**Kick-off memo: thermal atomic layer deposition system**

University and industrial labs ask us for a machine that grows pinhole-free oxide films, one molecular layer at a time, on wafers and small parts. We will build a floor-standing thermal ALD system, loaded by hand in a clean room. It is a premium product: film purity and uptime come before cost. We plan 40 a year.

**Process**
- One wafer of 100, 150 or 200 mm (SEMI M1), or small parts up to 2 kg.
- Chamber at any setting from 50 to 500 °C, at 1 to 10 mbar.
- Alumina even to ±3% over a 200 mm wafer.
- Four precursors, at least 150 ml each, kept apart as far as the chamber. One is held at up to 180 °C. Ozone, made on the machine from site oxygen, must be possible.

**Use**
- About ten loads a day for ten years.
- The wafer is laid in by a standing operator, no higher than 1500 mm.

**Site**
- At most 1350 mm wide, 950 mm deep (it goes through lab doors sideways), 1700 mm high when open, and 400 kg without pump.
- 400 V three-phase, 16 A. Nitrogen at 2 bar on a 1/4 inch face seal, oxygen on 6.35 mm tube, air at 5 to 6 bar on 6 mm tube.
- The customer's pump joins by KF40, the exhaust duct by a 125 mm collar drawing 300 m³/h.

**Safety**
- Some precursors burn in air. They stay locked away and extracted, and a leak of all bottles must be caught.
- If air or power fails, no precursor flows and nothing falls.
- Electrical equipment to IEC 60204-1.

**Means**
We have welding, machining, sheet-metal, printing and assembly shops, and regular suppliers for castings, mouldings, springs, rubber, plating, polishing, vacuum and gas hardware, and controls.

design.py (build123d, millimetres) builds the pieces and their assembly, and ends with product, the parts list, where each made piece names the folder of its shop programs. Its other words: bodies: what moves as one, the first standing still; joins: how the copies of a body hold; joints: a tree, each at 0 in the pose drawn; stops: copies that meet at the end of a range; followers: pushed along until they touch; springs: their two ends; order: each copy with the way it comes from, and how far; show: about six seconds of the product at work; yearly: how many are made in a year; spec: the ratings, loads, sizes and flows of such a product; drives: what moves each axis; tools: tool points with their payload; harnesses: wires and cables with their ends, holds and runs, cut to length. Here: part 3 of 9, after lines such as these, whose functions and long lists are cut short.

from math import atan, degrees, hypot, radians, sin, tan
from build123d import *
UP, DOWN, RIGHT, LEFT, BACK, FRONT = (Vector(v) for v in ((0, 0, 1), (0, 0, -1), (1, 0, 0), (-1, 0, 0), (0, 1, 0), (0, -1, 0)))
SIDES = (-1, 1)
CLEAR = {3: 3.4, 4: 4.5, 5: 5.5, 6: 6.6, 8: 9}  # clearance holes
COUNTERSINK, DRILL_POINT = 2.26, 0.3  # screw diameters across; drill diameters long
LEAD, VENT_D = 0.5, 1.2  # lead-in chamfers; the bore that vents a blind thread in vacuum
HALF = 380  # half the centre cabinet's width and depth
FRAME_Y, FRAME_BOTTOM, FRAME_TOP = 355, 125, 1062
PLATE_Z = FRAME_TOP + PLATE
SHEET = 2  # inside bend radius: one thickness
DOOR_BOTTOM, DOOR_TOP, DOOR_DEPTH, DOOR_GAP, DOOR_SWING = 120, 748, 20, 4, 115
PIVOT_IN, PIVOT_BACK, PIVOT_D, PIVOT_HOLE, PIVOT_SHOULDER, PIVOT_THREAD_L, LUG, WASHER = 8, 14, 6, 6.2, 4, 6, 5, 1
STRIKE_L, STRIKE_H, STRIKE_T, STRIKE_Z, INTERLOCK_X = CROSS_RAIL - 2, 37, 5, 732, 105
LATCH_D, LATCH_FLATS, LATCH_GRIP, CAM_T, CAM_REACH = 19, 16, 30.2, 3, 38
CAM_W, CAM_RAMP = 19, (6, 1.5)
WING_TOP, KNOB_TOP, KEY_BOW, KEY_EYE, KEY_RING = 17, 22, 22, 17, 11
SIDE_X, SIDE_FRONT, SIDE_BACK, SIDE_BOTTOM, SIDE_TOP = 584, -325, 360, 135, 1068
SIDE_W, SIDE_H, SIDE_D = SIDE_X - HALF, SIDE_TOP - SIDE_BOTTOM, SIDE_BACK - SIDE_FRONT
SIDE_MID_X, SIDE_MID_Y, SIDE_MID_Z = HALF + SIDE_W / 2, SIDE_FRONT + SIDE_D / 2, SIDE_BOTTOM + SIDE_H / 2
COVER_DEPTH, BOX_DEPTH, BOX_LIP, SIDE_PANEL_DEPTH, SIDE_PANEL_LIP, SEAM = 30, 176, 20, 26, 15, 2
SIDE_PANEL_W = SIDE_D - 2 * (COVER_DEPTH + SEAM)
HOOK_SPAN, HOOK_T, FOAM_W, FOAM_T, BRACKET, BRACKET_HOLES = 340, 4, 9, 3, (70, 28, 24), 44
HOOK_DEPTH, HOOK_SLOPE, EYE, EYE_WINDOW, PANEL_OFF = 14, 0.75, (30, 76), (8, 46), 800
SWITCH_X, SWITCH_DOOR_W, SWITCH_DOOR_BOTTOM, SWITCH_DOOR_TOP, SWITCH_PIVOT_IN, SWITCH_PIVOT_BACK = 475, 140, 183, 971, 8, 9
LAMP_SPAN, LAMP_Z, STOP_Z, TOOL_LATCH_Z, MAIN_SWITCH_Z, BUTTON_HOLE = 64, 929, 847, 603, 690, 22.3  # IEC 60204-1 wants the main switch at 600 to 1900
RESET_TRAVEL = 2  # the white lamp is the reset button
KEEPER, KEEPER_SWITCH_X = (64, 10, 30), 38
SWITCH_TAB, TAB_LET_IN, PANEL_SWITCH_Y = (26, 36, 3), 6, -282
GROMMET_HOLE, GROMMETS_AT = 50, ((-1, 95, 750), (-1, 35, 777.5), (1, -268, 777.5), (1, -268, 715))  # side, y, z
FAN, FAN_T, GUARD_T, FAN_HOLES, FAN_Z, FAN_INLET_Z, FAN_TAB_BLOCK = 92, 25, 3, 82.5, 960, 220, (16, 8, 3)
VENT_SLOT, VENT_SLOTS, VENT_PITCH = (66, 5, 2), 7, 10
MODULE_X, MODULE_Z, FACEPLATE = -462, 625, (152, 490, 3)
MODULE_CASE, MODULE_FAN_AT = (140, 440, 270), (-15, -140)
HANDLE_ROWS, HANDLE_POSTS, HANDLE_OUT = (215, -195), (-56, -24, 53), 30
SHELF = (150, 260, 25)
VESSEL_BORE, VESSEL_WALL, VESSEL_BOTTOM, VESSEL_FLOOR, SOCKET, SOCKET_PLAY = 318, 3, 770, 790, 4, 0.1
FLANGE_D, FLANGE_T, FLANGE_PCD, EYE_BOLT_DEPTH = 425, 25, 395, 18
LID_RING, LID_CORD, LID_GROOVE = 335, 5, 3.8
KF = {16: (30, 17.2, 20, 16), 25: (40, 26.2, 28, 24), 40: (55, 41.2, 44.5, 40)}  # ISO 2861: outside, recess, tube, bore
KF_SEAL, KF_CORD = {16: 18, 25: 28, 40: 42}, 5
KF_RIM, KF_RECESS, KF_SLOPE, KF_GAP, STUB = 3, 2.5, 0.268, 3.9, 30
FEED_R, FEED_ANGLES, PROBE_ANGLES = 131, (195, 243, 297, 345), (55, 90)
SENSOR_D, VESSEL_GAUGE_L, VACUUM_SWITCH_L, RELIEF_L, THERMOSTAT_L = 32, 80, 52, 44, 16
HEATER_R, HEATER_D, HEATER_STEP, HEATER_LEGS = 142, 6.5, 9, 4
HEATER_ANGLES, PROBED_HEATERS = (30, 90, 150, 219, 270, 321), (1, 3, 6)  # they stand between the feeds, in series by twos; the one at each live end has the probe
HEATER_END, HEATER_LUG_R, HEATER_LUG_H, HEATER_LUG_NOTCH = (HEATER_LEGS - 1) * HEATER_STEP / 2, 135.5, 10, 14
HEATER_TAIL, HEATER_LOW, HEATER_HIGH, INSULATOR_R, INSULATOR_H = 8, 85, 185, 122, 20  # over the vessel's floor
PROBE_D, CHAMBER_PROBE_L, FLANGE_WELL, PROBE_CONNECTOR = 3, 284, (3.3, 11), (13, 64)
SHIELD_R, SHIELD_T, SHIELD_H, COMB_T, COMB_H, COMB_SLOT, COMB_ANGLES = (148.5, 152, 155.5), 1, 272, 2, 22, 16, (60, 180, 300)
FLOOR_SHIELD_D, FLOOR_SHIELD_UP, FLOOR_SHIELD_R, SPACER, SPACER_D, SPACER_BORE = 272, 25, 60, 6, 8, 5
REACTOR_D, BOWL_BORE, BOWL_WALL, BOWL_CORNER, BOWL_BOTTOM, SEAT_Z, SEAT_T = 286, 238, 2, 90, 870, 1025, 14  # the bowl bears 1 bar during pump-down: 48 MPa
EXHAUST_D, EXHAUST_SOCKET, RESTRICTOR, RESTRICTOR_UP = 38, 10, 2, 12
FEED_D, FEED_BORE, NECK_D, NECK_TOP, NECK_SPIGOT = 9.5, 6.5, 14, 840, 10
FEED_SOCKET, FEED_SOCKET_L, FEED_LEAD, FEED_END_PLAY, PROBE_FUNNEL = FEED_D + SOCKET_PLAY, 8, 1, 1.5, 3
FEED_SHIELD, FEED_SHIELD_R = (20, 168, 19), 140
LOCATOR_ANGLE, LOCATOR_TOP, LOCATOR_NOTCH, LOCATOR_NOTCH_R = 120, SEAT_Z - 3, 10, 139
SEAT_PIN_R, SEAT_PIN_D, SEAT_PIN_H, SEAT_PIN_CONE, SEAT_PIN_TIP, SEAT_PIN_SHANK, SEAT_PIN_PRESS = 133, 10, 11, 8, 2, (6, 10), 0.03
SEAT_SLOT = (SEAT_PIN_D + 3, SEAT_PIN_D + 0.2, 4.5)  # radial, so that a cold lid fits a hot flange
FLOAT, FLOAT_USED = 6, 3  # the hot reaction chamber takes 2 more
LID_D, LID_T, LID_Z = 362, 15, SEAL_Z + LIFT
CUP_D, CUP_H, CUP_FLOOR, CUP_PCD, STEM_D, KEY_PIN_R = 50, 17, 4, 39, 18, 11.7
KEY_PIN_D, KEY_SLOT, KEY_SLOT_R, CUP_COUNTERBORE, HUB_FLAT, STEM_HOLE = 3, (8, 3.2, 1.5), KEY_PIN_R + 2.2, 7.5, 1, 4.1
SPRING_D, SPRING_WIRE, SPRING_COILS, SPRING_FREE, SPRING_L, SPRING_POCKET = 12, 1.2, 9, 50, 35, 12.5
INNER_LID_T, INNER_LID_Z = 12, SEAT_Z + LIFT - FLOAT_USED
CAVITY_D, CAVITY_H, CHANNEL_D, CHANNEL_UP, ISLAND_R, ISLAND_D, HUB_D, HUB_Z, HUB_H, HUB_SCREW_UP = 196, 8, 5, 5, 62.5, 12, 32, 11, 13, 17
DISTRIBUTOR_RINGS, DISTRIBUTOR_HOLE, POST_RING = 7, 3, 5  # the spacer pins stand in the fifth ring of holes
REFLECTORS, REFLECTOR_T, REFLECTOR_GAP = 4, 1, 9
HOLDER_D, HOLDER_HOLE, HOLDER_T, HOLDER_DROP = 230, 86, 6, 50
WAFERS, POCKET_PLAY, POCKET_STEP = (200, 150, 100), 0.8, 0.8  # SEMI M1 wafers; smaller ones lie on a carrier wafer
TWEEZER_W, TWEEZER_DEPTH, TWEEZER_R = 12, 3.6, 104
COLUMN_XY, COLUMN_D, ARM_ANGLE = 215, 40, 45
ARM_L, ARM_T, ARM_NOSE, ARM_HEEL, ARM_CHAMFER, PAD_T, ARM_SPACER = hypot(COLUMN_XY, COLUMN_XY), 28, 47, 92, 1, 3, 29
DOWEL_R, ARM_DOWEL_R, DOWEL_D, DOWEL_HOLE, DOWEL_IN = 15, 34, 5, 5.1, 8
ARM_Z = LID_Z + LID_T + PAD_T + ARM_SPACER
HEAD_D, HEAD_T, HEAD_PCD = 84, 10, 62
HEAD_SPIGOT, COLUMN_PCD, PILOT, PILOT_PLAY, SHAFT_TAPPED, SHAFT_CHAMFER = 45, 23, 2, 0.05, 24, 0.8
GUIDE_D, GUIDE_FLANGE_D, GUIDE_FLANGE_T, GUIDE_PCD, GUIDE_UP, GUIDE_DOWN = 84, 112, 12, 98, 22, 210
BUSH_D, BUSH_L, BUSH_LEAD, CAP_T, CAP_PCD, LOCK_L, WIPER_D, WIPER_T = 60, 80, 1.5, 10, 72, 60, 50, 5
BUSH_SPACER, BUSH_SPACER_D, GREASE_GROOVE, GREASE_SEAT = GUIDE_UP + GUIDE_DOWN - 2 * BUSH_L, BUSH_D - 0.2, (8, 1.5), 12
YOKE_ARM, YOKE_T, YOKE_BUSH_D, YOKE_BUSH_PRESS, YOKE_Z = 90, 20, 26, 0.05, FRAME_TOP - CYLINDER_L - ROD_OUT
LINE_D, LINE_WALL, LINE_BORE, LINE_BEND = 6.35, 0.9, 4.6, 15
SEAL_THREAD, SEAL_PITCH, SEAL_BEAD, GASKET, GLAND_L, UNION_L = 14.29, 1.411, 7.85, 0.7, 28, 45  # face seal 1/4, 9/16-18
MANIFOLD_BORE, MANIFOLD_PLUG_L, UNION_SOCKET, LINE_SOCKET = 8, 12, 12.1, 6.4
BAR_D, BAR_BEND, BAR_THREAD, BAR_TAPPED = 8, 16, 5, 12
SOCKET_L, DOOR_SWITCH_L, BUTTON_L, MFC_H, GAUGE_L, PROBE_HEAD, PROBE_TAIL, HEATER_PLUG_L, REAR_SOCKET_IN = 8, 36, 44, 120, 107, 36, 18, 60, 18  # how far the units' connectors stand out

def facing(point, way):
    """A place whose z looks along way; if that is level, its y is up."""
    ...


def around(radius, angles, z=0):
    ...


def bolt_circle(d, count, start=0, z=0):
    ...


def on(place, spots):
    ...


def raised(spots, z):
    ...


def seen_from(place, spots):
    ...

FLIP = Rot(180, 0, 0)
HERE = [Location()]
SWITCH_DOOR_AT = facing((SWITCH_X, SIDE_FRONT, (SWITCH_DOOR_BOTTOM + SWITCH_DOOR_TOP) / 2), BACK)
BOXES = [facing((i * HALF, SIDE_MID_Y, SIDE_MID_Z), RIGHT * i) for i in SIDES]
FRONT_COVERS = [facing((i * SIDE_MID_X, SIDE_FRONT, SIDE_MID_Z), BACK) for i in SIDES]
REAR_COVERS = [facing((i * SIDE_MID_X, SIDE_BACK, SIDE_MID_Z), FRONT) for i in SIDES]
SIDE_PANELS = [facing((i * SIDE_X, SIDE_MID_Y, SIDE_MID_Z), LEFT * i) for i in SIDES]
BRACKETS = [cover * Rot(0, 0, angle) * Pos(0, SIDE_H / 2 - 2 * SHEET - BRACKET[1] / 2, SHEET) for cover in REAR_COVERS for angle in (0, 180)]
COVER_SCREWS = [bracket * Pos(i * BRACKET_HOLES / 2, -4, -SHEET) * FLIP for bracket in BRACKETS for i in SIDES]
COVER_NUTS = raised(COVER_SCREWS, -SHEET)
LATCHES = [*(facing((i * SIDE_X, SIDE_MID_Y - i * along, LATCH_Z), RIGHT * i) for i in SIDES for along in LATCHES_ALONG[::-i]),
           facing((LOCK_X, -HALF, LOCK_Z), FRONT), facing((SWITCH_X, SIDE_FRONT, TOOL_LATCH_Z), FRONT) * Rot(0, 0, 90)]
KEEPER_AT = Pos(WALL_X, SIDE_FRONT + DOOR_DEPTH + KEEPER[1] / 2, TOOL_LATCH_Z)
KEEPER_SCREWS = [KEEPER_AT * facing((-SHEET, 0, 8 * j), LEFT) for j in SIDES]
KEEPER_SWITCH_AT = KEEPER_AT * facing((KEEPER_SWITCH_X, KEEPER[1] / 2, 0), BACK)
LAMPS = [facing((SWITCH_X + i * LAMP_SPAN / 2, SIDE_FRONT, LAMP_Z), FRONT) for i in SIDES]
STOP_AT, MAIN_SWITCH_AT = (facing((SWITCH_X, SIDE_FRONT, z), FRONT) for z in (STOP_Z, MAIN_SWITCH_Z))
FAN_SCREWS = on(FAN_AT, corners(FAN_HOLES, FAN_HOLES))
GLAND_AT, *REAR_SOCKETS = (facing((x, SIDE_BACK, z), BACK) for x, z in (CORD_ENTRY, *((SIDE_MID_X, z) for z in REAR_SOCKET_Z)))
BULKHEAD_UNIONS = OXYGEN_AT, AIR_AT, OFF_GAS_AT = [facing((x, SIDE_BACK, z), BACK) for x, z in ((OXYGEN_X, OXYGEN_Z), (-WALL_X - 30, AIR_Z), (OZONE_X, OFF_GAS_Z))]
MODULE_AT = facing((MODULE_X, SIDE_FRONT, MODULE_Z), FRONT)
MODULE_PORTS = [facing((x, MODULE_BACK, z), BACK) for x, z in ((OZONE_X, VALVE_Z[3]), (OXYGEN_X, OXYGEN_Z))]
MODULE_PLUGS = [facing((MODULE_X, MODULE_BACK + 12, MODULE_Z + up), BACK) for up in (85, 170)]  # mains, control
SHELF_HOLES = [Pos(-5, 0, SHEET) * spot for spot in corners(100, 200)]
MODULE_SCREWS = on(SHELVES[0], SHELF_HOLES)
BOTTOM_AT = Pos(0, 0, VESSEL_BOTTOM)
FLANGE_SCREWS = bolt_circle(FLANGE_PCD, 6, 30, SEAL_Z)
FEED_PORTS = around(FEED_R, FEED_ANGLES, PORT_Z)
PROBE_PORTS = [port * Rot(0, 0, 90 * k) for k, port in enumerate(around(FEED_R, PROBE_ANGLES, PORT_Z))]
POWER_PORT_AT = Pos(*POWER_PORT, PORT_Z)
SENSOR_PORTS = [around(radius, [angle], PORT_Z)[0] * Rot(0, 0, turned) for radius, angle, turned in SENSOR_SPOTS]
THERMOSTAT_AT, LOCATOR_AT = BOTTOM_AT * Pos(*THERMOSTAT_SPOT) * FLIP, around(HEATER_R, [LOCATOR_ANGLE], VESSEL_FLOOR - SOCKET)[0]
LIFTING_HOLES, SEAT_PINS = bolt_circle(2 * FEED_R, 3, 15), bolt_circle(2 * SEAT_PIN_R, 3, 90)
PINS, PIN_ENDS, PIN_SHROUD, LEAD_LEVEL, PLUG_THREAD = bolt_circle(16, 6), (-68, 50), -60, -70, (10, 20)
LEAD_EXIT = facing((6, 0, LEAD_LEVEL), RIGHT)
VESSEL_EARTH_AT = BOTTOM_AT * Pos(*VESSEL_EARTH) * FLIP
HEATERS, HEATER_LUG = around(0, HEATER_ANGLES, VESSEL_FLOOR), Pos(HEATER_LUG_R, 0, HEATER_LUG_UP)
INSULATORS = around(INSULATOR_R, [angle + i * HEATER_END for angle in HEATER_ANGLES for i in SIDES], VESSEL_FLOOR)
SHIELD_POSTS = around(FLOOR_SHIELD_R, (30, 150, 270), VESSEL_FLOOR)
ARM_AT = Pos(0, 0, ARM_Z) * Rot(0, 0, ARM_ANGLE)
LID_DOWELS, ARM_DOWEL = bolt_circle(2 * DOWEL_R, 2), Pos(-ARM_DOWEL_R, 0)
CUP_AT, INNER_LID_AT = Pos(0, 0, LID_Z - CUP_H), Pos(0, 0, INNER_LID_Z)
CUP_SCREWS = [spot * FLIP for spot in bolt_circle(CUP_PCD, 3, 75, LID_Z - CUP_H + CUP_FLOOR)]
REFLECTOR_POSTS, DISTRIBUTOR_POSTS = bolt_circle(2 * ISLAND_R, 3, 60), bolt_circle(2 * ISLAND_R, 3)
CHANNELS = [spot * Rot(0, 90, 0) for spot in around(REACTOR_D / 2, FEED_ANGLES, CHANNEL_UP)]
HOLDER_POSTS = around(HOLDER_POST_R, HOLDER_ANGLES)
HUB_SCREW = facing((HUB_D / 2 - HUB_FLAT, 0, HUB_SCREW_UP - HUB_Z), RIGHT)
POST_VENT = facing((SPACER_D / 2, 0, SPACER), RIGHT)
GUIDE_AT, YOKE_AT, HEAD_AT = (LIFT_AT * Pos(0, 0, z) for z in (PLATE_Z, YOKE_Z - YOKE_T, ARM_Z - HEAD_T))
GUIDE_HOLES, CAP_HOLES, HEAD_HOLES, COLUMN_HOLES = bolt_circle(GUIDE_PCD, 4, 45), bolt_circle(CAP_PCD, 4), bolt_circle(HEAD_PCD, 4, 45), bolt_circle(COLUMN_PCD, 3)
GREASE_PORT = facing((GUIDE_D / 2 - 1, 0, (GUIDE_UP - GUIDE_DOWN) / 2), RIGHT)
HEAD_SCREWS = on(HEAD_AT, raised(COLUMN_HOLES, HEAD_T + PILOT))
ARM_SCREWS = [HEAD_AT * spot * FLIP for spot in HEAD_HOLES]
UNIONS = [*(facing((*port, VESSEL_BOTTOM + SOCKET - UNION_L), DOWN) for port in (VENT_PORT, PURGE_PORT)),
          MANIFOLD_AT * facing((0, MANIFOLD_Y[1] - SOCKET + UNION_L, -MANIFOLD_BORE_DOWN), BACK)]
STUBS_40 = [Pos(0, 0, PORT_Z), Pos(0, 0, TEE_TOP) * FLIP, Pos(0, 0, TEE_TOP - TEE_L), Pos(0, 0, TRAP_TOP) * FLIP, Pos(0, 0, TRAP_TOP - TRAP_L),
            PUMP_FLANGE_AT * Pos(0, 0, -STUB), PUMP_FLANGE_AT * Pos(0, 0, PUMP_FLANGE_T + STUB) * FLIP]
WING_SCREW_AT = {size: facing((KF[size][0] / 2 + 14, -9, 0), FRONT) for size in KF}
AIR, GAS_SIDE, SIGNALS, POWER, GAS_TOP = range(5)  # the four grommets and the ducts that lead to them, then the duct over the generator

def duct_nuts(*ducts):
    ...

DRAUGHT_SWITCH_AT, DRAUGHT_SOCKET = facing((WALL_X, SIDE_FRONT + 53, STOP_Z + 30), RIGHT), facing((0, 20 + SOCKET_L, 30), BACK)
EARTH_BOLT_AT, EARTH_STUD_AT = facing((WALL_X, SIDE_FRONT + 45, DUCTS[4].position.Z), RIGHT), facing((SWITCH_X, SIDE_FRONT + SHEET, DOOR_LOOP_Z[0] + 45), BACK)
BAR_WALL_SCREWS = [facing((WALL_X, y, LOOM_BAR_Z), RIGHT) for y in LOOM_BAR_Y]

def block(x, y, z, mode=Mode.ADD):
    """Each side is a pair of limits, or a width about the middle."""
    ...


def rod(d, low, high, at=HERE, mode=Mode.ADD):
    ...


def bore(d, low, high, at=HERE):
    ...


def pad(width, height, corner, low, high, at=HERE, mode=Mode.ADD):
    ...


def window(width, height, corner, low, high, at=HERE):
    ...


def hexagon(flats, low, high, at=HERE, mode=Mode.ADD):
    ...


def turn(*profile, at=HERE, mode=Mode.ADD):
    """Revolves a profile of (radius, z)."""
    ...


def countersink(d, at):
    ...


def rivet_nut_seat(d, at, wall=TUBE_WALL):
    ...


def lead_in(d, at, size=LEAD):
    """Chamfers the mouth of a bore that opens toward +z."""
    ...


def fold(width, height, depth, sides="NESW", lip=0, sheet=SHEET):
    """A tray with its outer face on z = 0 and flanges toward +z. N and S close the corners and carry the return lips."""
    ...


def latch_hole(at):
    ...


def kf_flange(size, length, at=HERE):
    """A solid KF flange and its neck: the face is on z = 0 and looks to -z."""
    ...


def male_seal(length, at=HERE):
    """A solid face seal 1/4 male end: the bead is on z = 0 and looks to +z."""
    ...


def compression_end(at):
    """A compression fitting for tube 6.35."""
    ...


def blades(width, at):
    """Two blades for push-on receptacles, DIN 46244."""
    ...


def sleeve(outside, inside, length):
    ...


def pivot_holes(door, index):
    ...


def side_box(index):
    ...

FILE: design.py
def make_electrical_box():
    with BuildPart() as box:
        side_box(1)
        bore(CLEAR[4], -SHEET, 0, seen_from(BOXES[1], KEEPER_SCREWS))
        rivet_nut_seat(4, seen_from(BOXES[1], duct_nuts(POWER, SIGNALS)), SHEET)
        bore(CLEAR[BAR_THREAD], -SHEET, 0, seen_from(BOXES[1], BAR_WALL_SCREWS))
        bore(CLEAR[5], -SHEET, 0, seen_from(BOXES[1], [EARTH_BOLT_AT]))
        bore(10.3, -SHEET, 0, seen_from(BOXES[1], [DRAUGHT_SWITCH_AT]))
    return box.part


def make_gas_front_cover():
    with BuildPart() as cover:
        fold(SIDE_W, SIDE_H, COVER_DEPTH, "NES")
        window(MODULE_CASE[0] + 2, MODULE_CASE[1] + 2, 1, -SHEET, 0, seen_from(FRONT_COVERS[0], [MODULE_AT]))
    return cover.part


def vent_slots(sheet, grilles):
    slots = [grille * Pos(0, VENT_PITCH * (k - VENT_SLOTS // 2)) for grille in grilles for k in range(VENT_SLOTS)]
    window(*VENT_SLOT, -SHEET, 0, seen_from(sheet, slots))


def make_gas_rear_cover():
    with BuildPart() as cover:
        fold(SIDE_W, SIDE_H, COVER_DEPTH, "NSW")
        bore(CLEAR[4], -SHEET, 0, seen_from(REAR_COVERS[0], COVER_SCREWS[:4]))
        bore(14.3, -SHEET, 0, seen_from(REAR_COVERS[0], BULKHEAD_UNIONS))
        bore(20, -UNION_L, 0, seen_from(REAR_COVERS[0], UNIONS[2:]))
    return cover.part


def make_electrical_front_cover():
    with BuildPart() as cover:
        fold(SIDE_W, SIDE_H, COVER_DEPTH, "NSW")
        window(SWITCH_DOOR_W + 2 * SEAM, SWITCH_DOOR_TOP - SWITCH_DOOR_BOTTOM + 2 * SEAM, 1, 0, SHEET, seen_from(FRONT_COVERS[1], [SWITCH_DOOR_AT]))
    return cover.part


def make_electrical_rear_cover():
    with BuildPart() as cover:
        fold(SIDE_W, SIDE_H, COVER_DEPTH, "NES")
        bore(20.3, -SHEET, 0, seen_from(REAR_COVERS[1], [GLAND_AT, *REAR_SOCKETS]))
        bore(CLEAR[4], -SHEET, 0, seen_from(REAR_COVERS[1], FAN_SCREWS + COVER_SCREWS[4:]))
        vent_slots(REAR_COVERS[1], [facing((SIDE_MID_X, SIDE_BACK, z), BACK) for z in (FAN_Z, FAN_INLET_Z)])
    return cover.part


def make_cover_bracket():
    with BuildPart() as bracket:
        fold(*BRACKET, "N")
        rivet_nut_seat(4, seen_from(BRACKETS[0], COVER_NUTS[:2]), SHEET)
    return bracket.part


def make_switch_tab():
    with BuildPart() as tab:
        pad(*SWITCH_TAB[:2], 1, -SWITCH_TAB[2], 0)
        bore(12, -SWITCH_TAB[2], 0)
    return tab.part


def make_side_panel():
    with BuildPart() as panel:
        fold(SIDE_PANEL_W, SIDE_H, SIDE_PANEL_DEPTH, lip=SIDE_PANEL_LIP)
        latch_hole(seen_from(SIDE_PANELS[0], LATCHES[:2]))
    return panel.part


def make_hook():
    """Two sit on the box's lower lip and two in its eyes, so the panel hangs until it is lifted; their slope draws it onto the seal."""
    lip = SIDE_W - BOX_DEPTH + 0.2
    tip = lip + HOOK_SLOPE * HOOK_DEPTH
    with BuildPart() as hook:
        with BuildSketch():
            Polygon((0, 0), (lip, 0), (tip, -HOOK_DEPTH), (tip + 5, -HOOK_DEPTH), (tip + 5, 13), (0, 45), align=None)
        extrude(amount=HOOK_T)
    return hook.part


def make_hook_eye():
    """Let into the box's upper lip, flush with it."""
    with BuildPart() as eye:
        pad(*EYE, 1, -SHEET, 0)
        window(*EYE_WINDOW, 1, -SHEET, 0)
    return eye.part


def make_foam_strip():
    with BuildPart() as strip:
        block(SIDE_PANEL_W - 10, FOAM_W, (0, FOAM_T))
    return strip.part


def make_switch_door():
    with BuildPart() as door:
        fold(SWITCH_DOOR_W, SWITCH_DOOR_TOP - SWITCH_DOOR_BOTTOM, DOOR_DEPTH)
        pivot_holes(SWITCH_DOOR_AT, 2)
        latch_hole(seen_from(SWITCH_DOOR_AT, LATCHES[5:]))
        bore(BUTTON_HOLE, -SHEET, 0, seen_from(SWITCH_DOOR_AT, [*LAMPS, STOP_AT, MAIN_SWITCH_AT]))  # IEC 60947-5-1, 22 mm
    return door.part

def make_keeper():
    with BuildPart() as keeper:
        block((0, KEEPER[0]), *KEEPER[1:])
        bore(4, -12, 0, seen_from(KEEPER_AT, KEEPER_SCREWS))
        bore(12, -KEEPER[1], 0, seen_from(KEEPER_AT, [KEEPER_SWITCH_AT]))
    return keeper.part


def make_shelf():
    with BuildPart() as shelf:
        fold(*SHELF, "E")
        bore(CLEAR[5], -SHEET, 0, SHELF_HOLES)
    return shelf.part


def make_pivot_screw():
    with BuildPart() as screw:
        rod(5, -PIVOT_THREAD_L, 0)
        rod(PIVOT_D, 0, PIVOT_SHOULDER)
        rod(9.5, PIVOT_SHOULDER, PIVOT_SHOULDER + 4)
        hexagon(3, PIVOT_SHOULDER + 1.5, PIVOT_SHOULDER + 4, mode=Mode.SUBTRACT)
    return screw.part


def make_buffer():
    with BuildPart() as buffer:
        turn((0, 0), (5, 0), (4.2, -3), (0, -3))
    return buffer.part


def make_grommet():
    hole, half = GROMMET_HOLE / 2, SHEET / 2
    with BuildPart() as grommet:
        turn((hole - 3, -4), (hole + 2, -4), (hole + 2, -half), (hole, -half), (hole, half), (hole + 2, half), (hole + 2, 4), (hole - 3, 4))
    return grommet.part


# Latches and controls; the panel's face is z = 0

def make_latch_barrel():
    with BuildPart() as barrel:
        rod(LATCH_D, -20, 0)
        block(LATCH_FLATS, LATCH_D, (-20, 0), Mode.INTERSECT)
        rod(LATCH_FLATS - 0.5, 0.2 - LATCH_GRIP, -20)
        turn((0, 0), (15, 0), (15, 1.5), (12.5, 4), (0, 4))
        bore(12.1, -LATCH_GRIP, 4)
    return barrel.part


def latch_spindle():
    rod(12, -LATCH_GRIP, 4.1)
    block(8, 8, (-LATCH_GRIP - CAM_T, -LATCH_GRIP))
    bore(5, -LATCH_GRIP - CAM_T, 8 - LATCH_GRIP)


def wing(span, top):
    with BuildSketch(Plane.XZ) as outline:
        Polygon((-11, 6), (11, 6), (span / 2, top - 9), (span / 2, top), (-span / 2, top), (-span / 2, top - 9), align=None)
        fillet(outline.vertices().filter_by(lambda v: abs(v.X) > 12), 4)
    extrude(outline.sketch, 4.5, both=True)
    turn((0, 4.1), (12, 4.1), (11, top - 8), (8, top), (0, top))


def make_wing_knob():
    with BuildPart() as knob:
        latch_spindle()
        wing(58, WING_TOP)
    return knob.part


def make_lock_knob():
    with BuildPart() as knob:
        latch_spindle()
        wing(40, KNOB_TOP)
        block(2, 7, (KNOB_TOP - 27, KNOB_TOP), Mode.SUBTRACT)
    return knob.part


def make_tool_insert():
    with BuildPart() as insert:
        latch_spindle()
        rod(16, 4.1, 5.5)
        bore(10, -4, 5.5)
        rod(5, -4, 4)  # double-bit key, 5 mm
        block(2, 9, (-4, 4))
    return insert.part


def make_latch_cam():
    """Its ramped edges ride onto the lip and draw the panel in."""
    ramp, rise = CAM_RAMP
    with BuildPart() as cam:
        pad(CAM_W, CAM_REACH + 10, 6, -CAM_T, 0, [Pos(0, CAM_REACH / 2 - 5)])
        block(8, 8, (-CAM_T, 0), Mode.SUBTRACT)
        with BuildSketch(Plane.XZ.offset(-CAM_W / 2)):
            Polygon((CAM_W / 2 - ramp, 0), (CAM_W / 2, -rise), (CAM_W / 2, 0), align=None)
            mirror(about=Plane.YZ)
        extrude(amount=-CAM_REACH, mode=Mode.SUBTRACT)
        with BuildSketch(Plane.YZ):
            Polygon((CAM_REACH - ramp, 0), (CAM_REACH, -rise), (CAM_REACH, 0), align=None)
        extrude(amount=CAM_W, both=True, mode=Mode.SUBTRACT)
    return cam.part


def make_key():
    """The origin is the middle of its eye."""
    across = [facing((0, 0, 0), RIGHT)]
    with BuildPart() as key:
        rod(KEY_BOW, -1, 1, on(Pos(0, 0, KEY_BOW / 2 + 0.5 - KEY_EYE), across))
        block(2, 7, (-KEY_EYE - 26, 3 - KEY_EYE))
        bore(5, -1, 1, across)
    return key.part


def make_door_switch():
    """Its plunger is drawn fixed, pressed in by 4 of its 6; it switches at 2."""
    with BuildPart() as switch:
        rod(6, FRAME_Y - STRIKE_T - HALF + SHEET, -12)
        rod(12, -12, 0)
        pad(20, 20, 3, 0, DOOR_SWITCH_L)
        rod(8, DOOR_SWITCH_L, DOOR_SWITCH_L + SOCKET_L)  # M8 connector
    return switch.part


def button_terminals(count):
    return bolt_circle(10, count, z=-BUTTON_L)


def button_body(terminals):
    rod(22, -14, 0)
    rod(20, -BUTTON_L, -14)
    bore(4, 0, 6, button_terminals(terminals))


def bezel():
    pad(30, 42, 3, 0, 1.5, [Pos(0, 6)])  # legend carrier
    turn((0, 1.5), (15, 1.5), (15, 7), (13.5, 10), (0, 10))


def make_lamp_body():
    with BuildPart() as body:
        button_body(2)
        bezel()
    return body.part


def make_lens():
    with BuildPart() as lens:
        rod(25, 10, 15)
        fillet(lens.edges().sort_by(Axis.Z)[-1], 3)
    return lens.part


def make_reset_body():
    with BuildPart() as body:
        button_body(4)
        bezel()
        bore(25.2, 10 - RESET_TRAVEL, 10)
        bore(14.1, -8 - RESET_TRAVEL, 10)
    return body.part


def make_white_lens():
    with BuildPart() as button:
        add(make_lens())
        rod(14, -8, 10)
    return button.part


def make_stop_body():
    with BuildPart() as body:
        button_body(4)
        rod(22, 0, 3)
        rod(30, 3, 30)
        bore(14.1, 6, 30)
    return body.part


def make_stop_button():
    with BuildPart() as button:
        rod(40, 34, 50)
        fillet(button.edges().sort_by(Axis.Z)[-1], 7)
        rod(14, 10, 34)
    return button.part


def make_stop_shroud():
    base, mouth, height = 102, 68, 58
    with BuildPart() as shroud:
        with BuildSketch(Plane.XZ):
            with BuildLine():
                Polyline((mouth / 2, height), (mouth / 2 - 2.5, height), (mouth / 2 - 2.5, 3), (BUTTON_HOLE / 2, 3), (BUTTON_HOLE / 2, 0), (base / 2, 0), (base / 2, 3), (base / 2 - 7, 4))
                ThreePointArc((base / 2 - 7, 4), (mouth / 2 + 3.5, height / 2), (mouth / 2, height))
            make_face()
        revolve(axis=Axis.Z)
        window(60, 80, 10, -base, base, [facing((0, -48, height - 2), RIGHT)])  # open below, for the palm
    return shroud.part


def make_switch_plate():
    with BuildPart() as plate:
        pad(74, 76, 5, 0, 14)
        chamfer(plate.edges().group_by(Axis.Z)[-1], 2)
        pad(74, 24, 2, 0, 4, [Pos(0, 44)])  # legend carrier
        rod(22, -14, 0)
        bore(10.1, -14, 14)
    return plate.part


def make_switch_grip():
    with BuildPart() as grip:
        pad(14, 60, 5, 17, 36)
        fillet(grip.edges().group_by(Axis.Z)[-1], 3)
        rod(34, 14.1, 19)
        rod(10, -14, 14.1)
    return grip.part


def make_switch_contacts():
    with BuildPart() as contacts:
        pad(54, 54, 6, -58, -SHEET)
        bore(22, -15, -SHEET)
        bore(5, -8, 0, sum(SWITCH_MOUTHS, []))
    return contacts.part


# Ozone generator

def make_generator_case():
    width, height, depth = MODULE_CASE
    with BuildPart() as case:
        block(width, height, (-depth, 0))
        compression_end(seen_from(MODULE_AT, MODULE_PORTS))
        pad(30, 24, 3, -12, 0, seen_from(MODULE_AT, MODULE_PLUGS))
        bore(5, -12, 0, seen_from(MODULE_AT, MODULE_SCREWS))
        for radius in range(16, FAN // 2, 7):  # its fan's grille
            turn((radius, 0), (radius + 4, 0), (radius + 4, 3), (radius, 3), at=[Pos(*MODULE_FAN_AT, -depth)], mode=Mode.SUBTRACT)
        window(*VENT_SLOT, -3, 0, [facing((-width / 2, j * height / 4, -depth / 4 - VENT_PITCH * k), LEFT) for j in SIDES for k in range(VENT_SLOTS)])
    return case.part


def make_faceplate():
    with BuildPart() as plate:
        pad(*FACEPLATE[:2], 1.5, 0, FACEPLATE[2])
    return plate.part


def make_generator_handle():
    first, middle, last = HANDLE_POSTS
    with BuildPart() as handle:
        with BuildLine() as path:
            FilletPolyline((first, 0, 0), (first, 0, HANDLE_OUT), (last, 0, HANDLE_OUT), (last, 0, 0), radius=16)
        with BuildSketch():
            with Locations((first, 0)):
                RectangleRounded(7, 12, 3)
        sweep(path=path.wire())
        pad(7, 10, 3, 0, HANDLE_OUT, [Pos(middle, 0)])
    return handle.part


def make_generator_breaker():
    with BuildPart() as breaker:
        pad(30, 36, 2, 0, 4)
    return breaker.part


def make_breaker_lever():
    with BuildPart() as lever:
        pad(6, 8, 1, 4, 12, [Pos(3, 10 * j) for j in SIDES])
        pad(9, 34, 2, 12, 18, [Pos(3, 0)])
    return lever.part


def make_breaker_screw():
    with BuildPart() as head:
        rod(6, 0, 2.4)
        fillet(head.edges().sort_by(Axis.Z)[-1], 1.5)
        block(0.8, 6, (1.4, 2.4), Mode.SUBTRACT)
    return head.part


def make_generator_led():
    with BuildPart() as led:
        rod(6, 0, 4)
        fillet(led.edges().sort_by(Axis.Z)[-1], 2.5)
    return led.part


def make_generator_toggle():
    with BuildPart() as toggle:
        turn((0, 0), (9, 0), (9, 3), (6, 4), (6, 8), (3, 9), (3.5, 18), (0, 18))
    return toggle.part


def make_generator_display():
    with BuildPart() as display:
        pad(38, 54, 1.5, 0, 4)
        window(28, 44, 1, 3, 4)
    return display.part


def make_generator_dial():
    with BuildPart() as dial:
        turn((0, 0), (18, 0), (18, 4), (16, 5), (15, 17), (13.5, 18), (0, 18))
        bore(3, 6, 18, bolt_circle(32, 12))
    return dial.part


def make_needle_knob():
    with BuildPart() as knob:
        turn((0, 0), (5, 0), (5, 4), (8.5, 4), (8.5, 11), (7.5, 12), (0, 12))
    return knob.part


def make_generator_socket():
    with BuildPart() as socket:
        hexagon(24, 0, 3)
        rod(18, 3, 9)
        bore(12, 4, 9)
    return socket.part


# Vacuum vessel and hot zone

def make_vessel_flange():
    groove, floor = (LID_RING + LID_CORD) / 2, FLANGE_T - LID_GROOVE
    with BuildPart() as flange:
        rod(FLANGE_D, 0, FLANGE_T)
        bore(VESSEL_BORE, 0, FLANGE_T)
        chamfer(flange.edges().group_by(Axis.Z)[-1], 1.5)
        bore(VESSEL_BORE + 2 * VESSEL_WALL + 0.4, 0, SOCKET)
        turn((groove - 3.9, floor), (groove + 3.9, floor), (groove + 2.35, FLANGE_T), (groove - 2.35, FLANGE_T), mode=Mode.SUBTRACT)  # dovetail
        bore(CLEAR[8], -FLANGE_T, 0, seen_from(Pos(0, 0, PLATE_Z), FLANGE_SCREWS))
        bore(8, FLANGE_T - EYE_BOLT_DEPTH, FLANGE_T, bolt_circle(FLANGE_PCD, 3))  # for the eye bolts that lower the vessel into the frame
    return flange.part


def make_vessel_shell():
    return sleeve(VESSEL_BORE + 2 * VESSEL_WALL, VESSEL_BORE, PLATE_Z - VESSEL_FLOOR + 2 * SOCKET)


def stub_socket(size, at):
    bore(KF[size][2] + SOCKET_PLAY, STUB, STUB + SOCKET, at)


def make_vessel_bottom():
    thick = VESSEL_FLOOR - VESSEL_BOTTOM
    with BuildPart() as bottom:
        rod(VESSEL_BORE + 2 * VESSEL_WALL, 0, thick - SOCKET)
        rod(VESSEL_BORE - 0.4, thick - SOCKET, thick)
        for size, ports, clear in ((16, FEED_PORTS + PROBE_PORTS + SENSOR_PORTS, KF[16][3]), (25, [POWER_PORT_AT], KF[25][3]), (40, STUBS_40[:1], EXHAUST_D - 2 * BOWL_WALL)):
            stub_socket(size, seen_from(BOTTOM_AT, ports))
            bore(clear, STUB, STUB + thick, seen_from(BOTTOM_AT, ports))
        bore(EXHAUST_D + 0.2, thick - EXHAUST_SOCKET, thick)
        lead_in(EXHAUST_D + 0.2, [Pos(0, 0, thick)], 2 * LEAD)
        bore(UNION_SOCKET, -UNION_L, 0, seen_from(BOTTOM_AT, UNIONS[:2]))
        bore(LINE_BORE, -UNION_L - thick, 0, seen_from(BOTTOM_AT, UNIONS[:2]))
        bore(4, -9, 0, seen_from(BOTTOM_AT, INSULATORS + SHIELD_POSTS))
        bore(5, -12, 0, seen_from(BOTTOM_AT, [VESSEL_EARTH_AT, THERMOSTAT_AT]))
        bore(FEED_D + SOCKET_PLAY, 0, SOCKET, seen_from(BOTTOM_AT, [LOCATOR_AT]))
    return bottom.part


def kf_stub(size):
    with BuildPart() as stub:
        kf_flange(size, STUB + SOCKET)
        bore(KF[size][3], 0, STUB + SOCKET)
    return stub.part


def make_kf16_stub():
    return kf_stub(16)


def make_kf25_stub():
    return kf_stub(25)


def make_kf40_stub():
    return kf_stub(40)


def kf_ring(size):
    _, recess, _, clear = KF[size]
    with BuildPart() as ring:
        rod(recess - 0.2, -KF_GAP / 2 - 2, KF_GAP / 2 + 2)
        rod(KF_SEAL[size], -KF_GAP / 2, KF_GAP / 2)
        bore(clear, -KF_GAP * 2, KF_GAP * 2)
    return ring.part


def o_ring(inside, cord):
    with BuildPart() as ring:
        Torus((inside + cord) / 2, cord / 2)
    return ring.part


def kf_clamp(size, side):
    """One jaw of the hinged clamp; the one on side 1 is tapped for the wing screw."""
    flange, _, tube, _ = (d / 2 for d in KF[size])
    inner, root, outer, half = tube + 1.25, flange + 2, flange + 7.5, KF_RIM + KF_GAP / 2
    with BuildPart() as jaw:
        rod(2 * outer, -8, 8)
        block((-outer - 7, outer + 13), 18, 16)
        flanks = [(r, half + KF_SLOPE * (flange - r)) for r in (inner, root)]
        turn(*flanks, *((r, -z) for r, z in reversed(flanks)), mode=Mode.SUBTRACT)
        bore(2 * inner, -8, 8)
        block(4 * outer, (0.5 * side, -outer * side), 16, Mode.SUBTRACT)
        bore(5 if side > 0 else CLEAR[5], -18, 0, [WING_SCREW_AT[size]])
        block((-outer - 7, -outer), (0, side), 16)  # hinge
    return jaw.part


def make_wing_screw():
    with BuildPart() as screw:
        rod(5, -18, 0)
        rod(11, 0, 7)
        pad(3, 24, 1, 4, 14)
    return screw.part


def make_gas_union():
    with BuildPart() as union:
        male_seal(15.7)
        hexagon(16, -22, -15.7)
        rod(12, -UNION_L, -22)
        bore(LINE_BORE, -UNION_L, 0)
    return union.part


def make_feedthrough():
    """Ceramic shrouds the pins up to their sockets, above the vessel's floor: at a few mbar, mains on bare metal would strike a glow."""
    with BuildPart() as feedthrough:
        kf_flange(25, PLUG_THREAD[1])
        rod(5, PLUG_THREAD[1], 38, PINS)
        rod(5, PIN_SHROUD, KF_RECESS, PINS)
        rod(1.3, *PIN_ENDS, PINS)
    return feedthrough.part


def make_lead_socket():
    """The ceramic end of a heater's cold lead: it pushes onto a pin and over its shroud."""
    with BuildPart() as socket:
        rod(7.5, LEAD_LEVEL - 4, PIN_SHROUD + 5)
        rod(5, -6, 0, [LEAD_EXIT])
        bore(5, PIN_SHROUD, PIN_SHROUD + 5)
        bore(1.3, PIN_ENDS[0], PIN_SHROUD)
    return socket.part


def make_heater_plug():
    """Screws onto the feedthrough and covers its live pins."""
    with BuildPart() as plug:
        rod(34, PLUG_THREAD[0], HEATER_PLUG_L)
        chamfer(plug.edges().sort_by(Axis.Z)[-1], 5)
        bore(4, PLUG_THREAD[0], 26, bolt_circle(36, 12))  # finger grip
        bore(KF[25][2], *PLUG_THREAD)
        bore(22, PLUG_THREAD[1], 39)
        bore(1.3, 39, PIN_ENDS[1], PINS)
        bore(3.2, PIN_ENDS[1], HEATER_PLUG_L, PINS)
    return plug.part


def make_chamber_thermocouple():
    with BuildPart() as probe:
        kf_flange(16, 14)
        rod(PROBE_D, -CHAMBER_PROBE_L, KF_RECESS)
        rod(8, 14, PROBE_HEAD)
        rod(12, PROBE_HEAD - 14, PROBE_HEAD)  # push-pull socket
    return probe.part


def make_probe_feedthrough():
    """The sheath thermocouples plug into its ceramic connector, under the floor shields."""
    d, length = PROBE_CONNECTOR
    with BuildPart() as feedthrough:
        kf_flange(16, 14)
        rod(d, -length, PROBE_HEAD)
    return feedthrough.part


def vacuum_sensor(length):
    with BuildPart() as sensor:
        kf_flange(16, 20)
        rod(SENSOR_D, 20, length - 8)
        rod(12, length - 8, length)
        bore(KF[16][3], 0, 18)
    return sensor.part


def make_relief_valve():
    """Vacuum pulls its poppet onto the seat; drawn shut, as one body."""
    with BuildPart() as valve:
        kf_flange(16, 20)
        rod(30, 20, RELIEF_L)
        bore(KF[16][3], 0, 22)
        bore(24, 26, RELIEF_L - 3)
        bore(6, RELIEF_L - 3, RELIEF_L, bolt_circle(16, 6))
    return valve.part


def make_vessel_thermostat():
    with BuildPart() as thermostat:
        rod(5, -6, 0)
        hexagon(17, 0, 4)
        rod(16, 4, THERMOSTAT_L)
        blades(4.8, Pos(0, 0, THERMOSTAT_L))
    return thermostat.part


def make_heater():
    """Four upright legs on an arc; both cold ends point down and carry a fixing tab, and the middle bend has a lug for a thermocouple."""
    legs = [spot.position for spot in around(HEATER_R, [k * HEATER_STEP - HEATER_END for k in range(HEATER_LEGS)])]
    levels = [HEATER_TAIL, *((HEATER_HIGH, HEATER_LOW)[k % 2] for k in range(HEATER_LEGS - 1)), HEATER_TAIL]
    tabs = around(INSULATOR_R, (-HEATER_END, HEATER_END))
    with BuildPart() as heater:
        with BuildLine() as path:
            for k, leg in enumerate(legs):
                Line(leg + UP * levels[k], leg + UP * levels[k + 1])
            for k, (a, b) in enumerate(zip(legs, legs[1:])):
                level = UP * levels[k + 1]
                ThreePointArc(a + level, (a + b) / 2 + level + (UP, DOWN)[k % 2] * (b - a).length / 2, b + level)
        with BuildSketch(Plane(origin=legs[0] + UP * HEATER_TAIL)):
            Circle(HEATER_D / 2)
        sweep(path=path.wire())
        pad(HEATER_R - INSULATOR_R + 9, 10, 2, INSULATOR_H, INSULATOR_H + 2, [tab * Pos((HEATER_R - INSULATOR_R - 1) / 2, 0) for tab in tabs])
        bore(CLEAR[4], INSULATOR_H, INSULATOR_H + 2, tabs)
        pad(10, 8, 2, 0, HEATER_LUG_H, [HEATER_LUG * Pos(1, 0)])
        bore(4, 0, HEATER_LUG_H, [HEATER_LUG])
    return heater.part


def make_insulator():
    with BuildPart() as insulator:
        rod(10, 0, INSULATOR_H)
        rod(4, -6, 0)
        bore(4, INSULATOR_H - 8, INSULATOR_H)
        bore(VENT_D, -6, INSULATOR_H)
    return insulator.part


def side_shield(radius):
    return sleeve(2 * (radius + SHIELD_T), 2 * radius, SHIELD_H)


def make_inner_shield():
    return side_shield(SHIELD_R[0])


def make_middle_shield():
    return side_shield(SHIELD_R[1])


def make_outer_shield():
    return side_shield(SHIELD_R[2])


def make_shield_comb():
    with BuildPart() as comb:
        block((SHIELD_R[0] - 2, VESSEL_BORE / 2 - 0.4), (COMB_SLOT - COMB_H, COMB_SLOT), (0, COMB_T))
        for radius in SHIELD_R:
            block((radius - 0.05, radius + SHIELD_T + 0.05), (0, COMB_SLOT), (0, COMB_T), Mode.SUBTRACT)
    return comb.part


def make_floor_shield():
    with BuildPart() as shield:
        rod(FLOOR_SHIELD_D, 0, SHIELD_T)
        bore(EXHAUST_D + 4, 0, SHIELD_T)
        bore(NECK_D + 4, 0, SHIELD_T, around(FEED_R, (*FEED_ANGLES, PROBE_ANGLES[0])))
        bore(HEATER_LUG_NOTCH, 0, SHIELD_T, around(HEATER_LUG_R, HEATER_ANGLES))
        bore(CLEAR[4], 0, SHIELD_T, raised(SHIELD_POSTS, -VESSEL_FLOOR))
    return shield.part


def make_spacer():
    return sleeve(SPACER_D, SPACER_BORE, SPACER)


def make_lid_spacer():
    return sleeve(SPACER_D, SPACER_BORE, REFLECTOR_GAP)


def make_floor_spacer():
    return sleeve(SPACER_D, SPACER_BORE, FLOOR_SHIELD_UP)


def make_reaction_flange():
    with BuildPart() as flange:
        rod(REACTOR_D, 0, SEAT_T)
        bore(BOWL_BORE, 0, SEAT_T)
        bore(BOWL_BORE + 2 * BOWL_WALL + 0.4, 0, SOCKET)
        bore(FEED_BORE, 0, SEAT_T, around(FEED_R, FEED_ANGLES))
        bore(FEED_SOCKET, 0, FEED_SOCKET_L, around(FEED_R, FEED_ANGLES))
        turn((0, 0), (FEED_SOCKET / 2, 0), (0, DRILL_POINT * FEED_SOCKET), at=around(FEED_R, FEED_ANGLES, FEED_SOCKET_L), mode=Mode.SUBTRACT)
        d, depth = FLANGE_WELL  # its funnel finds the probe as the chamber is lowered
        turn((0, 0), (d / 2 + PROBE_FUNNEL, 0), (d / 2, PROBE_FUNNEL), (d / 2, depth), (0, depth + DRILL_POINT * d), at=around(FEED_R, PROBE_ANGLES[:1]), mode=Mode.SUBTRACT)
        bore(SEAT_PIN_SHANK[0], 0, SEAT_T, SEAT_PINS)
        bore(6, 0, SEAT_T, LIFTING_HOLES)  # three M6 eye bolts lift the chamber out
        with BuildSketch():
            with Locations(*around(REACTOR_D / 2, [LOCATOR_ANGLE])):
                SlotCenterToCenter(REACTOR_D - 2 * LOCATOR_NOTCH_R, LOCATOR_NOTCH)
        extrude(amount=SEAT_T, mode=Mode.SUBTRACT)
    return flange.part


def make_reaction_bowl():
    height = SEAT_Z - SEAT_T + SOCKET - BOWL_BOTTOM
    hole, inner, outer = EXHAUST_D / 2 + 0.05, BOWL_BORE / 2, BOWL_BORE / 2 + BOWL_WALL
    with BuildPart() as bowl:
        with BuildSketch(Plane.XZ):
            with BuildLine():
                FilletPolyline((hole, 0), (outer, 0), (outer, height), radius=BOWL_CORNER + BOWL_WALL)
                Line((outer, height), (inner, height))
                FilletPolyline((inner, height), (inner, BOWL_WALL), (hole, BOWL_WALL), radius=BOWL_CORNER)
                Line((hole, BOWL_WALL), (hole, 0))
            make_face()
        revolve(axis=Axis.Z)
    return bowl.part


def make_exhaust_tube():
    length = BOWL_BOTTOM + BOWL_WALL - VESSEL_FLOOR + EXHAUST_SOCKET
    with BuildPart() as tube:
        rod(EXHAUST_D, 0, length)
        bore(EXHAUST_D - 2 * BOWL_WALL, 0, length)
        bore(RESTRICTOR, 0, EXHAUST_D, [facing((0, 0, EXHAUST_SOCKET + RESTRICTOR_UP), FRONT)])  # drains the space between the chambers
    return tube.part


def make_feed_tube():
    """Welded into the reaction flange. Its foot slides on the neck's spigot as the chamber grows, and barrier nitrogen sweeps that fit inward."""
    length = SEAT_Z - SEAT_T + FEED_SOCKET_L - FEED_END_PLAY - NECK_TOP
    with BuildPart() as tube:
        rod(FEED_D, 0, length)
        bore(FEED_BORE, 0, length)
        lead_in(FEED_BORE, [FLIP], FEED_LEAD)
    return tube.part


def make_feed_shield():
    """A polished channel that hides a feed tube from the heaters and leaves it facing the bowl."""
    with BuildPart() as shield:
        fold(*FEED_SHIELD, "EW", sheet=SHIELD_T)
    return shield.part


def make_seat_pin():
    """Three stand in the reaction flange. Their cones catch the lid 4 off its place, and bring its ports over the feeds within 0.2."""
    shank, length = (SEAT_PIN_SHANK[0] + SEAT_PIN_PRESS) / 2, SEAT_PIN_SHANK[1]
    with BuildPart() as pin:
        turn((0, -length), (shank - LEAD, -length), (shank, 2 * LEAD - length), (shank, 0), (SEAT_PIN_D / 2, 0), (SEAT_PIN_D / 2, SEAT_PIN_H - SEAT_PIN_CONE),
             (SEAT_PIN_TIP / 2, SEAT_PIN_H), (0, SEAT_PIN_H))
    return pin.part


def make_chamber_locator():
    """Stands in a notch of the reaction flange, which can grow but not turn."""
    return sleeve(FEED_D, FEED_BORE, LOCATOR_TOP - LOCATOR_AT.position.Z)


# Lid stack

def make_vacuum_lid():
    with BuildPart() as lid:
        rod(LID_D, 0, LID_T)
        chamfer(lid.edges().sort_by(Axis.Z)[-1], 3)
        chamfer(lid.edges().sort_by(Axis.Z)[0], 1)
        bore(8, LID_T - 12, LID_T)
        bore(DOWEL_D, LID_T - DOWEL_IN - 1, LID_T, on(Rot(0, 0, ARM_ANGLE), LID_DOWELS))
        bore(4, CUP_FLOOR - CUP_H - 10, 0, seen_from(Pos(0, 0, LID_Z), CUP_SCREWS))
    return lid.part


def make_hanger_cup():
    screws = seen_from(CUP_AT, CUP_SCREWS)
    with BuildPart() as cup:
        rod(CUP_D, 0, CUP_H)
        bore(STEM_D + 10, CUP_FLOOR, CUP_H)
        bore(STEM_D, 0, CUP_FLOOR)
        bore(KEY_PIN_D, 0, CUP_FLOOR, [Pos(KEY_PIN_R, 0)])
        bore(CLEAR[4], -CUP_H, 0, screws)
        bore(CUP_COUNTERBORE, 0, CUP_FLOOR, screws)
    return cup.part


def make_hanger_stem():
    """The origin is under its head."""
    seat = LID_Z - CUP_H + CUP_FLOOR
    head, pin = CUP_H - CUP_FLOOR - FLOAT, INNER_LID_Z + HUB_SCREW_UP - seat
    with BuildPart() as stem:
        rod(STEM_D + 9.8, 0, head)
        rod(STEM_D - 0.2, pin - 5.5, 0)
        chamfer(stem.edges().group_by(Axis.Z)[0] + stem.edges().group_by(Axis.Z)[-1], LEAD)
        bore(SPRING_POCKET, head + FLOAT - SPRING_L, head)
        window(*KEY_SLOT, 0, head, [Pos(KEY_SLOT_R, 0)])
        bore(STEM_HOLE, -STEM_D, STEM_D, [facing((0, 0, pin), RIGHT)])
    return stem.part


def make_hanger_spring():
    return sleeve(SPRING_D, SPRING_D - 2 * SPRING_WIRE, SPRING_L)


def make_reaction_lid():
    with BuildPart() as lid:
        rod(REACTOR_D, 0, INNER_LID_T)
        bore(CAVITY_D, 0, CAVITY_H)
        rod(ISLAND_D, REFLECTOR_T, CAVITY_H, REFLECTOR_POSTS + DISTRIBUTOR_POSTS)  # spacer pins for the distributor
        bore(FEED_BORE, 0, CAVITY_H, around(FEED_R, FEED_ANGLES))
        bore(CHANNEL_D, (CAVITY_D - REACTOR_D) / 2 - 2, 1, CHANNELS)
        window(*SEAT_SLOT, 0, INNER_LID_T, SEAT_PINS)
        bore(HUB_D + SOCKET_PLAY, HUB_Z, INNER_LID_T)
        bore(4, INNER_LID_T - 7, INNER_LID_T, REFLECTOR_POSTS)
        bore(4, 0, 9, DISTRIBUTOR_POSTS + HOLDER_POSTS)
    return lid.part


def make_lid_hub():
    with BuildPart() as hub:
        rod(HUB_D, 0, HUB_H)
        bore(STEM_D, 0, HUB_H)
        lead_in(STEM_D, [Pos(0, 0, HUB_H)])
        block((HUB_D / 2 - HUB_FLAT, HUB_D), HUB_D, (0, HUB_H), Mode.SUBTRACT)
        bore(CLEAR[4], -HUB_D / 2, 0, [HUB_SCREW])
        bore(4, -HUB_D, 0, [HUB_SCREW])
    return hub.part


def make_channel_plug():
    with BuildPart() as plug:
        rod(CHANNEL_D, -6, 0)
    return plug.part


def make_distributor():
    pitch = ISLAND_R / POST_RING
    holes = [spot for n in range(1, DISTRIBUTOR_RINGS + 1) for k, spot in enumerate(bolt_circle(2 * n * pitch, 6 * n)) if n != POST_RING or k % POST_RING]
    with BuildPart() as plate:
        rod(CAVITY_D - 1, 0, REFLECTOR_T)
        bore(DISTRIBUTOR_HOLE, 0, REFLECTOR_T, holes + HERE)
        bore(CLEAR[4], 0, REFLECTOR_T, DISTRIBUTOR_POSTS)
    return plate.part


def make_reflector():
    with BuildPart() as plate:
        rod(REACTOR_D, 0, REFLECTOR_T)
        bore(HUB_D + 2, 0, REFLECTOR_T)
        bore(CLEAR[4], 0, REFLECTOR_T, REFLECTOR_POSTS)
    return plate.part


def make_holder_post():
    with BuildPart() as post:
        rod(SPACER_D, 0, HOLDER_DROP - HOLDER_T)
        bore(SPACER_BORE, 0, HOLDER_DROP)
        bore(VENT_D, -SPACER_D / 2, 0, [POST_VENT])
    return post.part

def make_holder():
    """Of the lid's steel, so that both grow alike."""
    with BuildPart() as holder:
        rod(HOLDER_D, 0, HOLDER_T)
        bore(HOLDER_HOLE, 0, HOLDER_T)
        for step, wafer in enumerate(WAFERS, 1):
            bore(wafer + POCKET_PLAY, HOLDER_T - step * POCKET_STEP, HOLDER_T)
        bore(CLEAR[4], 0, HOLDER_T, HOLDER_POSTS)
        with BuildSketch(Plane.XY.offset(HOLDER_T)):  # tweezers reach under the edge of each wafer
            SlotCenterPoint((0, -TWEEZER_R / 2), (0, -TWEEZER_R), TWEEZER_W)
        extrude(amount=-TWEEZER_DEPTH, mode=Mode.SUBTRACT)
    return holder.part


# Lift

def stud_holes(thickness):
    bore(CLEAR[8], 0, thickness)
    bore(DOWEL_HOLE, 0, thickness, LID_DOWELS)


def make_lid_pad():
    with BuildPart() as washer:
        rod(ARM_NOSE, 0, PAD_T)
        stud_holes(PAD_T)
    return washer.part


def make_arm_spacer():
    with BuildPart() as spacer:
        rod(ARM_NOSE, 0, ARM_SPACER)
        stud_holes(ARM_SPACER)
    return spacer.part


def make_arm():
    lean = (ARM_HEEL - ARM_NOSE) / 2 / ARM_L
    flank = Vector(-lean, (1 - lean ** 2) ** 0.5)
    nose, heel = flank * ARM_NOSE / 2, Vector(ARM_L, 0) + flank * ARM_HEEL / 2
    with BuildPart() as arm:
        with BuildSketch():
            with BuildLine():
                Line(nose, heel)
                ThreePointArc(heel, (ARM_L + ARM_HEEL / 2, 0), (heel.X, -heel.Y))
                Line((heel.X, -heel.Y), (nose.X, -nose.Y))
                ThreePointArc((nose.X, -nose.Y), (-ARM_NOSE / 2, 0), nose)
            make_face()
        extrude(amount=ARM_T)
        chamfer(arm.edges().group_by(Axis.Z)[-1], ARM_CHAMFER)
        bore(CLEAR[8], 0, ARM_T)
        bore(DOWEL_HOLE, 0, 13, [*LID_DOWELS, Pos(ARM_L, 0) * ARM_DOWEL])
        bore(HEAD_SPIGOT, 0, PILOT + LEAD, [Pos(ARM_L, 0)])
        bore(8, -HEAD_T - 21, 0, seen_from(ARM_AT, ARM_SCREWS))
    return arm.part


def make_column_head():
    with BuildPart() as head:
        rod(HEAD_D, 0, HEAD_T)
        rod(HEAD_SPIGOT - PILOT_PLAY, HEAD_T, HEAD_T + PILOT)
        bore(COLUMN_D + PILOT_PLAY, 0, PILOT)
        chamfer(head.edges().filter_by(GeomType.CIRCLE).group_by(Edge.radius)[-1] + head.edges().group_by(Axis.Z)[-1], LEAD)
        bore(CLEAR[8], 0, HEAD_T, HEAD_HOLES + COLUMN_HOLES)
        bore(DOWEL_D, 0, HEAD_T, [ARM_DOWEL])
        countersink(8, seen_from(HEAD_AT, HEAD_SCREWS))
    return head.part


def make_column():
    length = ARM_Z - HEAD_T - YOKE_Z + 2 * PILOT
    with BuildPart() as column:
        rod(COLUMN_D, 0, length)
        chamfer(column.edges().filter_by(GeomType.CIRCLE), SHAFT_CHAMFER)
        for low in (0, length - SHAFT_TAPPED):
            bore(8, low, low + SHAFT_TAPPED, COLUMN_HOLES)
    return column.part


def make_guide_housing():
    """One H7 bore holds both ball bushes in line, between the cap and the rod lock."""
    with BuildPart() as housing:
        rod(GUIDE_D, -GUIDE_DOWN, GUIDE_UP)
        rod(GUIDE_FLANGE_D, 0, GUIDE_FLANGE_T)
        chamfer(housing.edges().group_by(Axis.Z)[0] + housing.edges().group_by(Axis.Z)[-1], LEAD)
        bore(BUSH_D, -GUIDE_DOWN, GUIDE_UP)
        lead_in(BUSH_D, [Pos(0, 0, GUIDE_UP), Pos(0, 0, -GUIDE_DOWN) * FLIP], BUSH_LEAD)
        for end, inward in ((GUIDE_UP, -1), (-GUIDE_DOWN, 1)):
            bore(5, end, end + inward * 14, CAP_HOLES)
        bore(CLEAR[6], 0, GUIDE_FLANGE_T, GUIDE_HOLES)
        bore(GREASE_SEAT, 0, 2, [GREASE_PORT])
        bore(6, (BUSH_D - GUIDE_D) / 2, 0, [GREASE_PORT])
    return housing.part
